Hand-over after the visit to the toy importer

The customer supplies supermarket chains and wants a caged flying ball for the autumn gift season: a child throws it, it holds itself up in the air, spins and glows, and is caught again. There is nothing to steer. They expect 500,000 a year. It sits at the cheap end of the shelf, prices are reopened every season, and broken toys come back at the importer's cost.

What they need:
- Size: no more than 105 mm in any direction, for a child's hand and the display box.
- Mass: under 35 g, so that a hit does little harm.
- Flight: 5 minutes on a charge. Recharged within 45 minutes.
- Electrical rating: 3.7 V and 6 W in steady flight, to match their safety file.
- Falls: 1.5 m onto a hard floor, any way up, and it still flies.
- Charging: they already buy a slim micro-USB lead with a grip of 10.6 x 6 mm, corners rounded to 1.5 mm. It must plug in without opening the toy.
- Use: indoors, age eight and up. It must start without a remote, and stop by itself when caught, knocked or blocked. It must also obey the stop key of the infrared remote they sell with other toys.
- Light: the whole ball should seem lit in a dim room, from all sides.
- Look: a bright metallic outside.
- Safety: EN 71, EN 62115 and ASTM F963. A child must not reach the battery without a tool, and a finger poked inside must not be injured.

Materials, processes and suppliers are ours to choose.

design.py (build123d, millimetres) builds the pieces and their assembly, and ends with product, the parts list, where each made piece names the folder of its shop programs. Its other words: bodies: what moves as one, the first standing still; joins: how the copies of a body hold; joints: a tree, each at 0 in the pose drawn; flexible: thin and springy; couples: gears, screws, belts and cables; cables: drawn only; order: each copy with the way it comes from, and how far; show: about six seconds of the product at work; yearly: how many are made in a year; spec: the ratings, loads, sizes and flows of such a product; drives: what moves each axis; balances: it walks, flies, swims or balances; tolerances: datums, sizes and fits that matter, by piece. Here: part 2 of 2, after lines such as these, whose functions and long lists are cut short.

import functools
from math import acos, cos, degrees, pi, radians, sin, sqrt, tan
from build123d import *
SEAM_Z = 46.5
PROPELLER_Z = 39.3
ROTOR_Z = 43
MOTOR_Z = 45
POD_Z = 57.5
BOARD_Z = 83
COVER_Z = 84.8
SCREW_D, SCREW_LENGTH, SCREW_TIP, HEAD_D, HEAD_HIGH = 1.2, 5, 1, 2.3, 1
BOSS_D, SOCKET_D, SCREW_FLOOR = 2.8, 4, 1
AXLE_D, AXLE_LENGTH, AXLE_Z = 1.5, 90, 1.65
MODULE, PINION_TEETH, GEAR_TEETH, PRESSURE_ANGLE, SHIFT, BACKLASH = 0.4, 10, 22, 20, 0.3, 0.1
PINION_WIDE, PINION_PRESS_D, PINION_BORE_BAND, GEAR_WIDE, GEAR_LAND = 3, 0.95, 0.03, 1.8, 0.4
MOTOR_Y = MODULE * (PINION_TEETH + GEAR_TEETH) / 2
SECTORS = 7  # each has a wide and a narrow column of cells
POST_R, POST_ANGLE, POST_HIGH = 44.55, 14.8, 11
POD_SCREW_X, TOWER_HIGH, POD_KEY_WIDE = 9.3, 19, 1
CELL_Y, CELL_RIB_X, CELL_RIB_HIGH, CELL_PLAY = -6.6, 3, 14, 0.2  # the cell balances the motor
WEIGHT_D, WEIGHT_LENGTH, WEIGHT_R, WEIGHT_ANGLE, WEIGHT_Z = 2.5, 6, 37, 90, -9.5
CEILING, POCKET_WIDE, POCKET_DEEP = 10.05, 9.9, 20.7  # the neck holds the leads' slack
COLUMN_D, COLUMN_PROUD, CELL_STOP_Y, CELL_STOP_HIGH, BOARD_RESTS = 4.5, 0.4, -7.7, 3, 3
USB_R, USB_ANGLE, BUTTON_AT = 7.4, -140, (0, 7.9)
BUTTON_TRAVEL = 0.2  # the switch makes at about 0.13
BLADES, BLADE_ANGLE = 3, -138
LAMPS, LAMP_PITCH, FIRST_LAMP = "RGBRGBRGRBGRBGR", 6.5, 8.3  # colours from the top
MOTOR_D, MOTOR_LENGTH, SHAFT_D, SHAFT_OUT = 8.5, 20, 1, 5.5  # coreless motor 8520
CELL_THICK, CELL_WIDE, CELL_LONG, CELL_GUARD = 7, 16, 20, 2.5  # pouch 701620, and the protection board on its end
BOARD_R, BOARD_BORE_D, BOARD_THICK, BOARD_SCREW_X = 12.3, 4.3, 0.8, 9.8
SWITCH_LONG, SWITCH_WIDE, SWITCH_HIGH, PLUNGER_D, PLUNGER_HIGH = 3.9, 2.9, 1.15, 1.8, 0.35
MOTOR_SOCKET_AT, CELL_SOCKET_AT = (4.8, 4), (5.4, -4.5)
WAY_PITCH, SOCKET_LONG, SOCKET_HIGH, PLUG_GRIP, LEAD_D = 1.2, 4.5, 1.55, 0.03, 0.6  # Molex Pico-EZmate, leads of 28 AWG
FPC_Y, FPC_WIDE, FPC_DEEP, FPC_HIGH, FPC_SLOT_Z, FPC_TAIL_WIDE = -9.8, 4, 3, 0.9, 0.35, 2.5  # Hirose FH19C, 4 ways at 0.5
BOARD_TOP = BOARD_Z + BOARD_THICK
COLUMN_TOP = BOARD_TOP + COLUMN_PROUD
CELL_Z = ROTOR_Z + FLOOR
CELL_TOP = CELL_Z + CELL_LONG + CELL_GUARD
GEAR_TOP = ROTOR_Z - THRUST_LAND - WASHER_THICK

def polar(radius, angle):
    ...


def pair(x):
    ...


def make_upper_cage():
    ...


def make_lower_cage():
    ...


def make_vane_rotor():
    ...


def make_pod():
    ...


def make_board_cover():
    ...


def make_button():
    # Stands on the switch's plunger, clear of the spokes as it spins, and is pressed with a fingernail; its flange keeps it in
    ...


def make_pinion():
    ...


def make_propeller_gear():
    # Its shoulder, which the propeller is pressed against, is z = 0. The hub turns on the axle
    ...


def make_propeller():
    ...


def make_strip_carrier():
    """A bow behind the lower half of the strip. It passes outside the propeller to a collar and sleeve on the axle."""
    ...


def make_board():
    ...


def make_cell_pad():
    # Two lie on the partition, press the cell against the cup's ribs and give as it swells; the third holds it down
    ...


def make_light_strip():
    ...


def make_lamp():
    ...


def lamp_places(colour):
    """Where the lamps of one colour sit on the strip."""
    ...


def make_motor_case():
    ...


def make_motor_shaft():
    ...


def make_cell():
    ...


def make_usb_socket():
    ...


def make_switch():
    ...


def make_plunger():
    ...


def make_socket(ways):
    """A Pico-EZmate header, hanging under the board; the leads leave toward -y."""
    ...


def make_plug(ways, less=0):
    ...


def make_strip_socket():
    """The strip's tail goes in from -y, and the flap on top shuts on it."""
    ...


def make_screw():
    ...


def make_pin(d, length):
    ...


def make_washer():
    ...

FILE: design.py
if __name__ == "__main__":
    screw, washer, lamp, pad = make_screw(), make_washer(), make_lamp(), make_cell_pad()
    seam, upward = Pos(0, 0, SEAM_Z) * Rot(0, 0, -90), Rot(180, 0, 0)
    motor_socket, cell_socket = (Pos(*at, BOARD_Z) * Rot(0, 0, -90) for at in (MOTOR_SOCKET_AT, CELL_SOCKET_AT))
    motor, propeller = Pos(0, MOTOR_Y, MOTOR_Z), Pos(0, 0, PROPELLER_Z) * Rot(0, 0, BLADE_ANGLE - 90)
    in_mesh = Rot(0, 0, 180 / PINION_TEETH - 90 - (BLADE_ANGLE - 180) * GEAR_TEETH / PINION_TEETH)
    assembly = Compound(children=[
        seam * upward * make_lower_cage(),  # Lower cage-1
        seam * make_upper_cage(),  # Upper cage-1
        *[seam * place * Pos(0, 0, -SCREW_FLOOR) * upward * screw for place in PolarLocations(POST_R, SECTORS, -POST_ANGLE)],  # Screw
        Pos(0, 0, ROTOR_Z) * make_vane_rotor(),  # Vane rotor-1
        Pos(*polar(WEIGHT_R, WEIGHT_ANGLE), ROTOR_Z + WEIGHT_Z) * make_pin(WEIGHT_D, WEIGHT_LENGTH),  # Balance weight-1
        Pos(0, 0, AXLE_Z) * make_pin(AXLE_D, AXLE_LENGTH),  # Axle-1
        motor * make_motor_case(),  # Motor case-1
        motor * make_motor_shaft(),  # Motor shaft-1
        motor * Pos(0, 0, -SHAFT_OUT) * in_mesh * make_pinion(),  # Pinion-1
        propeller * make_propeller_gear(),  # Propeller gear-1
        propeller * make_propeller(),  # Propeller-1
        Pos(0, 0, POD_Z) * make_pod(),  # Pod-1
        *[place * Pos(0, 0, ROTOR_Z + TOWER_HIGH - SCREW_FLOOR) * upward * screw for place in pair(POD_SCREW_X)],  # Screw
        Pos(0, CELL_Y, CELL_Z) * make_cell(),  # Cell-1
        *[Pos(0, CELL_Y + CELL_THICK / 2, CELL_Z + share * CELL_LONG) * Rot(-90, 0, 0) * pad for share in (0.25, 0.7)],  # Cell pad
        Pos(0, CELL_STOP_Y, CELL_TOP) * pad,  # Cell pad-3
        Pos(0, 0, BOARD_Z) * make_board(),  # Board-1
        Pos(*polar(USB_R, USB_ANGLE), BOARD_TOP) * Rot(0, 0, USB_ANGLE - 90) * make_usb_socket(),  # USB socket-1
        Pos(*BUTTON_AT, BOARD_TOP) * make_switch(),  # Switch-1
        Pos(*BUTTON_AT, BOARD_TOP) * make_plunger(),  # Switch plunger-1
        Pos(0, FPC_Y, BOARD_TOP) * make_strip_socket(),  # Strip socket-1
        motor_socket * make_socket(2),  # Motor socket-1
        motor_socket * make_plug(2),  # Motor plug-1
        cell_socket * make_socket(3),  # Cell socket-1
        cell_socket * make_plug(3),  # Cell plug-1
        Pos(*BUTTON_AT, BOARD_TOP + SWITCH_HIGH + PLUNGER_HIGH) * make_button(),  # Button-1
        Pos(0, 0, COVER_Z) * make_board_cover(),  # Board cover-1
        *[place * Pos(0, 0, BOARD_TOP + SCREW_FLOOR) * screw for place in pair(BOARD_SCREW_X)],  # Screw
        Pos(0, 0, ROTOR_Z) * make_strip_carrier(),  # Strip carrier-1
        *[Pos(0, 0, z) * washer for z in (GEAR_TOP, COLUMN_TOP)],  # Thrust washer
        Pos(0, 0, ROTOR_Z) * make_light_strip(),  # Light strip-1
        *[place * lamp for place in lamp_places("R")],  # Red LED
        *[place * lamp for place in lamp_places("G")],  # Green LED
        *[place * lamp for place in lamp_places("B")],  # Blue LED
    ])

UP, DOWN = [0, 0, 1], [0, 0, -1]
MILKY = "#d9d3d0 plastic"
RED = "#a3121a paint"
MOTOR = "coreless brushed DC motor 8520, 3.7 V 6 W, 53000 rpm free, 0.36 ohm, with leads"
STRIP = "flexible RGB LED strip 3.3 x 107 mm, 3.7 V 0.2 W, 15 lamps 0805, FPC tail of 4 ways, adhesive back on its lower 45 mm"
SWITCH = "tactile switch Alps SKRK, 3.9 x 2.9 x 1.5"
LAMP_COPIES = [f"{colour} LED-{k + 1}" for colour in ("Red", "Green", "Blue") for k in range(LAMPS.count(colour[0]))]
PADS = ["Cell pad-1", "Cell pad-2", "Cell pad-3"]
CAGE_SCREWS, POD_SCREWS, COVER_SCREWS = ([f"Screw-{k}" for k in ks] for ks in (range(1, 8), (8, 9), (10, 11)))


def lead(start, socket_at, way, finish):
    """Rises into the neck, lies there in three folds and enters its plug. Unfolded, it lets the board be held 25 mm over the tray."""
    y, plug_z, swing = socket_at[1] + way * WAY_PITCH, BOARD_Z - 0.8, POCKET_WIDE / 2 - LEAD_D
    fold = (plug_z - CELL_TOP) / 4
    way_up = [["core", list(start), UP]]
    for k, side in enumerate((-1, 1, -1)):
        z = CELL_TOP + (k + 1) * fold
        way_up += [["core", [side * (swing - fold / 2), y, z], [side, 0, 0]], ["core", [side * swing, y, z + fold / 2], UP],
                   ["core", [side * (swing - fold / 2), y, z + fold], [-side, 0, 0]]]
    return {"d": LEAD_D, "finish": finish, "through": [*way_up, ["core", [socket_at[0] - SOCKET_LONG / 2 + 0.4, y, plug_z], [1, 0, 0]]]}


def motor_lead(way, finish):
    return lead((2, MOTOR_Y - 1 + way * WAY_PITCH, MOTOR_Z + MOTOR_LENGTH), MOTOR_SOCKET_AT, way, finish)


def cell_lead(way, finish):
    return lead((3.5, CELL_SOCKET_AT[1] + 0.2 + way * 0.7, CELL_TOP), CELL_SOCKET_AT, way, finish)


product = {
    "name": "Flying spinner ball, a caged toy drone",
    "yearly": 500000,
    # The remote, the charging lead and the controller's program are left out
    "pieces": {
        "Lower cage": {"folder": "lower_cage", "material": "PP", "finish": RED},
        "Upper cage": {"folder": "upper_cage", "material": "PP", "finish": RED},
        "Vane rotor": {"folder": "vane_rotor", "material": "PP", "finish": MILKY},
        "Pod": {"folder": "pod", "material": "PP", "finish": MILKY},
        "Board cover": {"folder": "board_cover", "material": "PP", "finish": MILKY},
        "Button": {"folder": "button", "material": "PP", "finish": MILKY},
        "Propeller": {"folder": "propeller", "material": "PP", "finish": MILKY},
        "Propeller gear": {"folder": "propeller_gear", "material": "acetal (POM)", "finish": "white plastic"},
        "Pinion": {"folder": "pinion", "material": "PA6", "finish": "white plastic"},
        "Strip carrier": {"folder": "strip_carrier", "material": "PA6", "finish": MILKY},
        "Cell pad": {"folder": "cell_pad", "material": "foam", "finish": "black foam"},
        "Board": {"folder": "board", "material": "FR4", "finish": "green plastic"},
        "Motor case": {"bought": MOTOR, "material": "steel", "finish": "zinc steel", "grams": 4.7},
        "Motor shaft": {"bought": MOTOR, "material": "steel", "finish": "stainless steel", "grams": 0.14},
        "Cell": {"bought": "lithium polymer pouch cell 701620, 3.7 V 0.15 Ah 20 C, 2 C charge, with protection circuit, NTC thermistor and leads",
                 "finish": "aluminium", "grams": 4},
        "Light strip": {"bought": STRIP, "material": "polyimide", "finish": "#c9741a plastic", "grams": 0.16, "flexible": True},
        "Red LED": {"bought": STRIP, "finish": "#ff3a14 plastic", "grams": 0.004},
        "Green LED": {"bought": STRIP, "finish": "#e4ecdc plastic", "grams": 0.004},
        "Blue LED": {"bought": STRIP, "finish": "#4a3cff plastic", "grams": 0.004},
        "USB socket": {"bought": "USB Micro-B receptacle, upright, Molex 105133-0001", "finish": "stainless steel", "grams": 0.25},
        "Switch": {"bought": SWITCH, "finish": "stainless steel", "grams": 0.02},
        "Switch plunger": {"bought": SWITCH, "finish": "black plastic", "grams": 0.002},
        "Strip socket": {"bought": "FPC socket Hirose FH19C-4S-0.5SH, 4 ways, flip lock", "finish": "white plastic", "grams": 0.02},
        "Motor socket": {"bought": "header Molex Pico-EZmate 78171-0002, 2 ways, 3 A", "finish": "white plastic", "grams": 0.03},
        "Motor plug": {"bought": "keyed plug Molex Pico-EZmate 78172-0002, 2 ways, 3 A", "finish": "white plastic", "grams": 0.02},
        "Cell socket": {"bought": "header Molex Pico-EZmate 78171-0003, 3 ways, 2.5 A", "finish": "white plastic", "grams": 0.04},
        "Cell plug": {"bought": "keyed plug Molex Pico-EZmate 78172-0003, 3 ways, 2.5 A", "finish": "white plastic", "grams": 0.03},
        "Screw": {"bought": f"TAPPING {SCREW_D}x{SCREW_LENGTH}"},
        "Axle": {"bought": f"knurled axle {AXLE_D} x {AXLE_LENGTH}, ground spring steel", "material": "stainless spring steel 301", "finish": "stainless steel",
                 "grams": 1.25},
        "Balance weight": {"bought": f"knurled pin {WEIGHT_D} x {WEIGHT_LENGTH}", "material": "stainless steel 303", "finish": "stainless steel", "grams": 0.23},
        "Thrust washer": {"bought": "washer ISO 7089 M1.6", "material": "stainless steel 304", "finish": "stainless steel", "grams": 0.024},
    },
    "bodies": {
        "cage": ["Lower cage-1", "Upper cage-1", *CAGE_SCREWS],
        "core": ["Vane rotor-1", "Balance weight-1", "Axle-1", "Motor case-1", "Pod-1", "Cell-1", *PADS, "Board-1", "USB socket-1", "Switch-1",
                 "Strip socket-1", "Motor socket-1", "Motor plug-1", "Cell socket-1", "Cell plug-1", "Board cover-1", "Strip carrier-1",
                 "Thrust washer-1", "Thrust washer-2", "Light strip-1", *LAMP_COPIES, *POD_SCREWS, *COVER_SCREWS],
        "propeller": ["Propeller gear-1", "Propeller-1"],
        "armature": ["Motor shaft-1", "Pinion-1"],
        "button": ["Switch plunger-1", "Button-1"],
    },
    # Glue is the adhesive back of the pads and of the strip's lower end; press on a plug or the strip's tail is its socket's friction lock
    "joins": [
        ["Motor case-1", "Vane rotor-1", "press"], ["Balance weight-1", "Vane rotor-1", "press"], ["Axle-1", "Vane rotor-1", "press"],
        ["Strip carrier-1", "Vane rotor-1", "snap"], ["Pinion-1", "Motor shaft-1", "press"], ["Propeller-1", "Propeller gear-1", "press"],
        *[[pad, "Cell-1", "glue"] for pad in PADS], *[[lamp, "Light strip-1", "solder"] for lamp in LAMP_COPIES],
        ["Light strip-1", "Strip carrier-1", "glue"], ["Light strip-1", "Strip socket-1", "press"],
        *[[f"{part}-1", "Board-1", "solder"] for part in ("USB socket", "Switch", "Strip socket", "Motor socket", "Cell socket")],
        ["Motor plug-1", "Motor socket-1", "press"], ["Cell plug-1", "Cell socket-1", "press"],
    ],
    "joints": [
        {"name": "core spin", "type": "hinge", "on": "cage", "moves": "core", "at": [0, 0, AXLE_Z + AXLE_LENGTH - 1], "axis": UP},
        {"name": "propeller", "type": "hinge", "on": "core", "moves": "propeller", "at": [0, 0, PROPELLER_Z], "axis": DOWN},
        {"name": "motor", "type": "hinge", "on": "core", "moves": "armature", "at": [0, MOTOR_Y, MOTOR_Z + 2], "axis": DOWN},
        {"name": "button", "type": "slide", "on": "core", "moves": "button", "at": [*BUTTON_AT, BOARD_TOP + SWITCH_HIGH], "axis": DOWN,
         "range": [0, BUTTON_TRAVEL]},
    ],
    "couples": [{"follows": "motor", "drive": "propeller", "ratio": -GEAR_TEETH / PINION_TEETH, "between": ["Pinion-1", "Propeller gear-1"]}],
    # The motor gives 0.66 mN m an ampere, and gears and bearings pass on 90 %. In a hover the propeller turns at about 14,600 rpm,
    # the core at 3,400 the other way and the motor at 39,600, on 3.4 V and 1.95 A; its winding loses 1.4 W.
    # At the full 3.7 V it takes 2.2 A, and blades and vanes lift about 35 g. The peak is at the board's limit of 2.5 A.
    "drives": [{"joint": "propeller", "by": ["Motor case-1", "Motor shaft-1"], "rated": 0.0023, "peak": 0.003, "speed": 19400 * 6, "brake": False}],
    "balances": True,
    # Everything electric turns with the core, so no lead crosses a joint.
    # Rail +BATT: the cell, 3.7 V, 1.8 A in a hover and limited to 2.5 A, by the red and black leads to J2. Its protection circuit is the fuse.
    # Rail VBUS: the USB socket J1, 5 V, 0.28 A, to the charger U2. Two dividers on it tell U1 that it is plugged in and that it charges,
    # which U1 shows on the red lamps.
    # Rail IR_VS: a port pin of the controller U1, 3.7 V, 1 mA, to the infrared receiver U3.
    # Motor: transistor Q1 (5 A) with diode D1 and capacitor C4, by the red and blue leads from J3. U1 ramps it up. No brake, no encoder.
    # A blocked motor would draw 7 A: U1's comparator reads the shunt R10 and ends each pulse at 2.5 A, and 0.2 s at that limit is a stall.
    # Cell's thermistor: to the charger U2, by the yellow lead to J2.
    # Lamps: transistors Q2 to Q4, about 30 mA, by the strip's own tail in the socket J4.
    # On and off button SW1, shake and knock switch SW2 and infrared receiver U3 sit on the board, each on an input of U1.
    # Stop: a knock or catch, a stall, the remote, a plugged charger or a flat cell turns Q1 off; R3 keeps it off while U1 sleeps.
    "cables": [motor_lead(-0.5, "red plastic"), motor_lead(0.5, "blue plastic"),
               cell_lead(1, "red plastic"), cell_lead(0, "yellow plastic"), cell_lead(-1, "black plastic")],
    # The leads are drawn up through the neck as the pod goes on. Their plugs go into the board while it is held over the tray.
    "order": [
        {"group": "motor", "steps": [
            {"put": ["Motor case-1", "Motor shaft-1"]},
            {"put": ["Pinion-1"], "from": DOWN, "travel": 10}]},
        {"group": "cell", "steps": [
            {"put": ["Cell-1"]},
            {"put": PADS[:2], "from": [0, 1, 0], "travel": 10},
            {"put": PADS[2:], "from": UP, "travel": 10}]},
        {"group": "propeller", "steps": [
            {"put": ["Propeller gear-1"]},
            {"put": ["Propeller-1"], "from": DOWN, "travel": 15}]},
        {"group": "board", "steps": [
            {"put": ["Board-1"]},
            {"put": ["USB socket-1", "Strip socket-1"], "from": UP, "travel": 10},
            {"put": ["Switch-1", "Switch plunger-1"], "from": UP, "travel": 10},
            {"put": ["Motor socket-1", "Cell socket-1"], "from": DOWN, "travel": 10},
            {"put": ["Motor plug-1", "Cell plug-1"], "from": DOWN, "travel": 10}]},
        {"group": "core", "steps": [
            {"put": ["Vane rotor-1"]},
            {"put": ["Balance weight-1"], "from": UP, "travel": 20},
            {"put": ["Axle-1"], "from": UP, "travel": 65},
            {"put": ["@motor"], "from": UP, "travel": 35},
            {"put": ["@cell"], "from": UP, "travel": 25},
            {"put": ["Pod-1"], "from": UP, "travel": 40},
            {"put": POD_SCREWS, "from": DOWN, "travel": 35},
            {"put": ["@board"], "from": UP, "travel": 25},
            {"put": ["Thrust washer-1"], "from": DOWN, "travel": 45},
            {"put": ["@propeller"], "from": DOWN, "travel": 45},
            {"put": ["Strip carrier-1"], "from": DOWN, "travel": 45},
            {"put": ["Light strip-1", *LAMP_COPIES], "from": [0, -1, 0], "travel": 40},
            {"put": ["Thrust washer-2"], "from": UP, "travel": 10},
            {"put": ["Button-1"], "from": UP, "travel": 10},
            {"put": ["Board cover-1"], "from": UP, "travel": 15},
            {"put": COVER_SCREWS, "from": UP, "travel": 15}]},
        {"put": ["Lower cage-1"]},
        {"put": ["@core"], "from": UP, "travel": 55},
        {"put": ["Upper cage-1"], "from": UP, "travel": 55},
        {"put": CAGE_SCREWS, "from": DOWN, "travel": 30},
    ],
    "show": [
        {"move": {"button": BUTTON_TRAVEL}, "seconds": 0.3},
        {"move": {"button": 0}, "light": True, "seconds": 0.3},
        {"move": {"core spin": 180, "propeller": 900}, "seconds": 1.5},
        {"move": {"core spin": 1440, "propeller": 7200}, "seconds": 4, "steady": True},
    ],
    # The pinion drives by its press fit alone, so its bore is held closer than the other mouldings, and gauged.
    "tolerances": {"Pinion": {"datums": [[1, 0, 0]], "features": [{"at": [0, 0, PINION_WIDE / 2], "size": [-PINION_BORE_BAND, PINION_BORE_BAND]}]}},
    "spec": {"size": [95, 95, 93], "grams": 31, "volts": 3.7, "watts": 6, "run_hours": 0.083, "drop_mm": 1500, "use": "toy"},
}
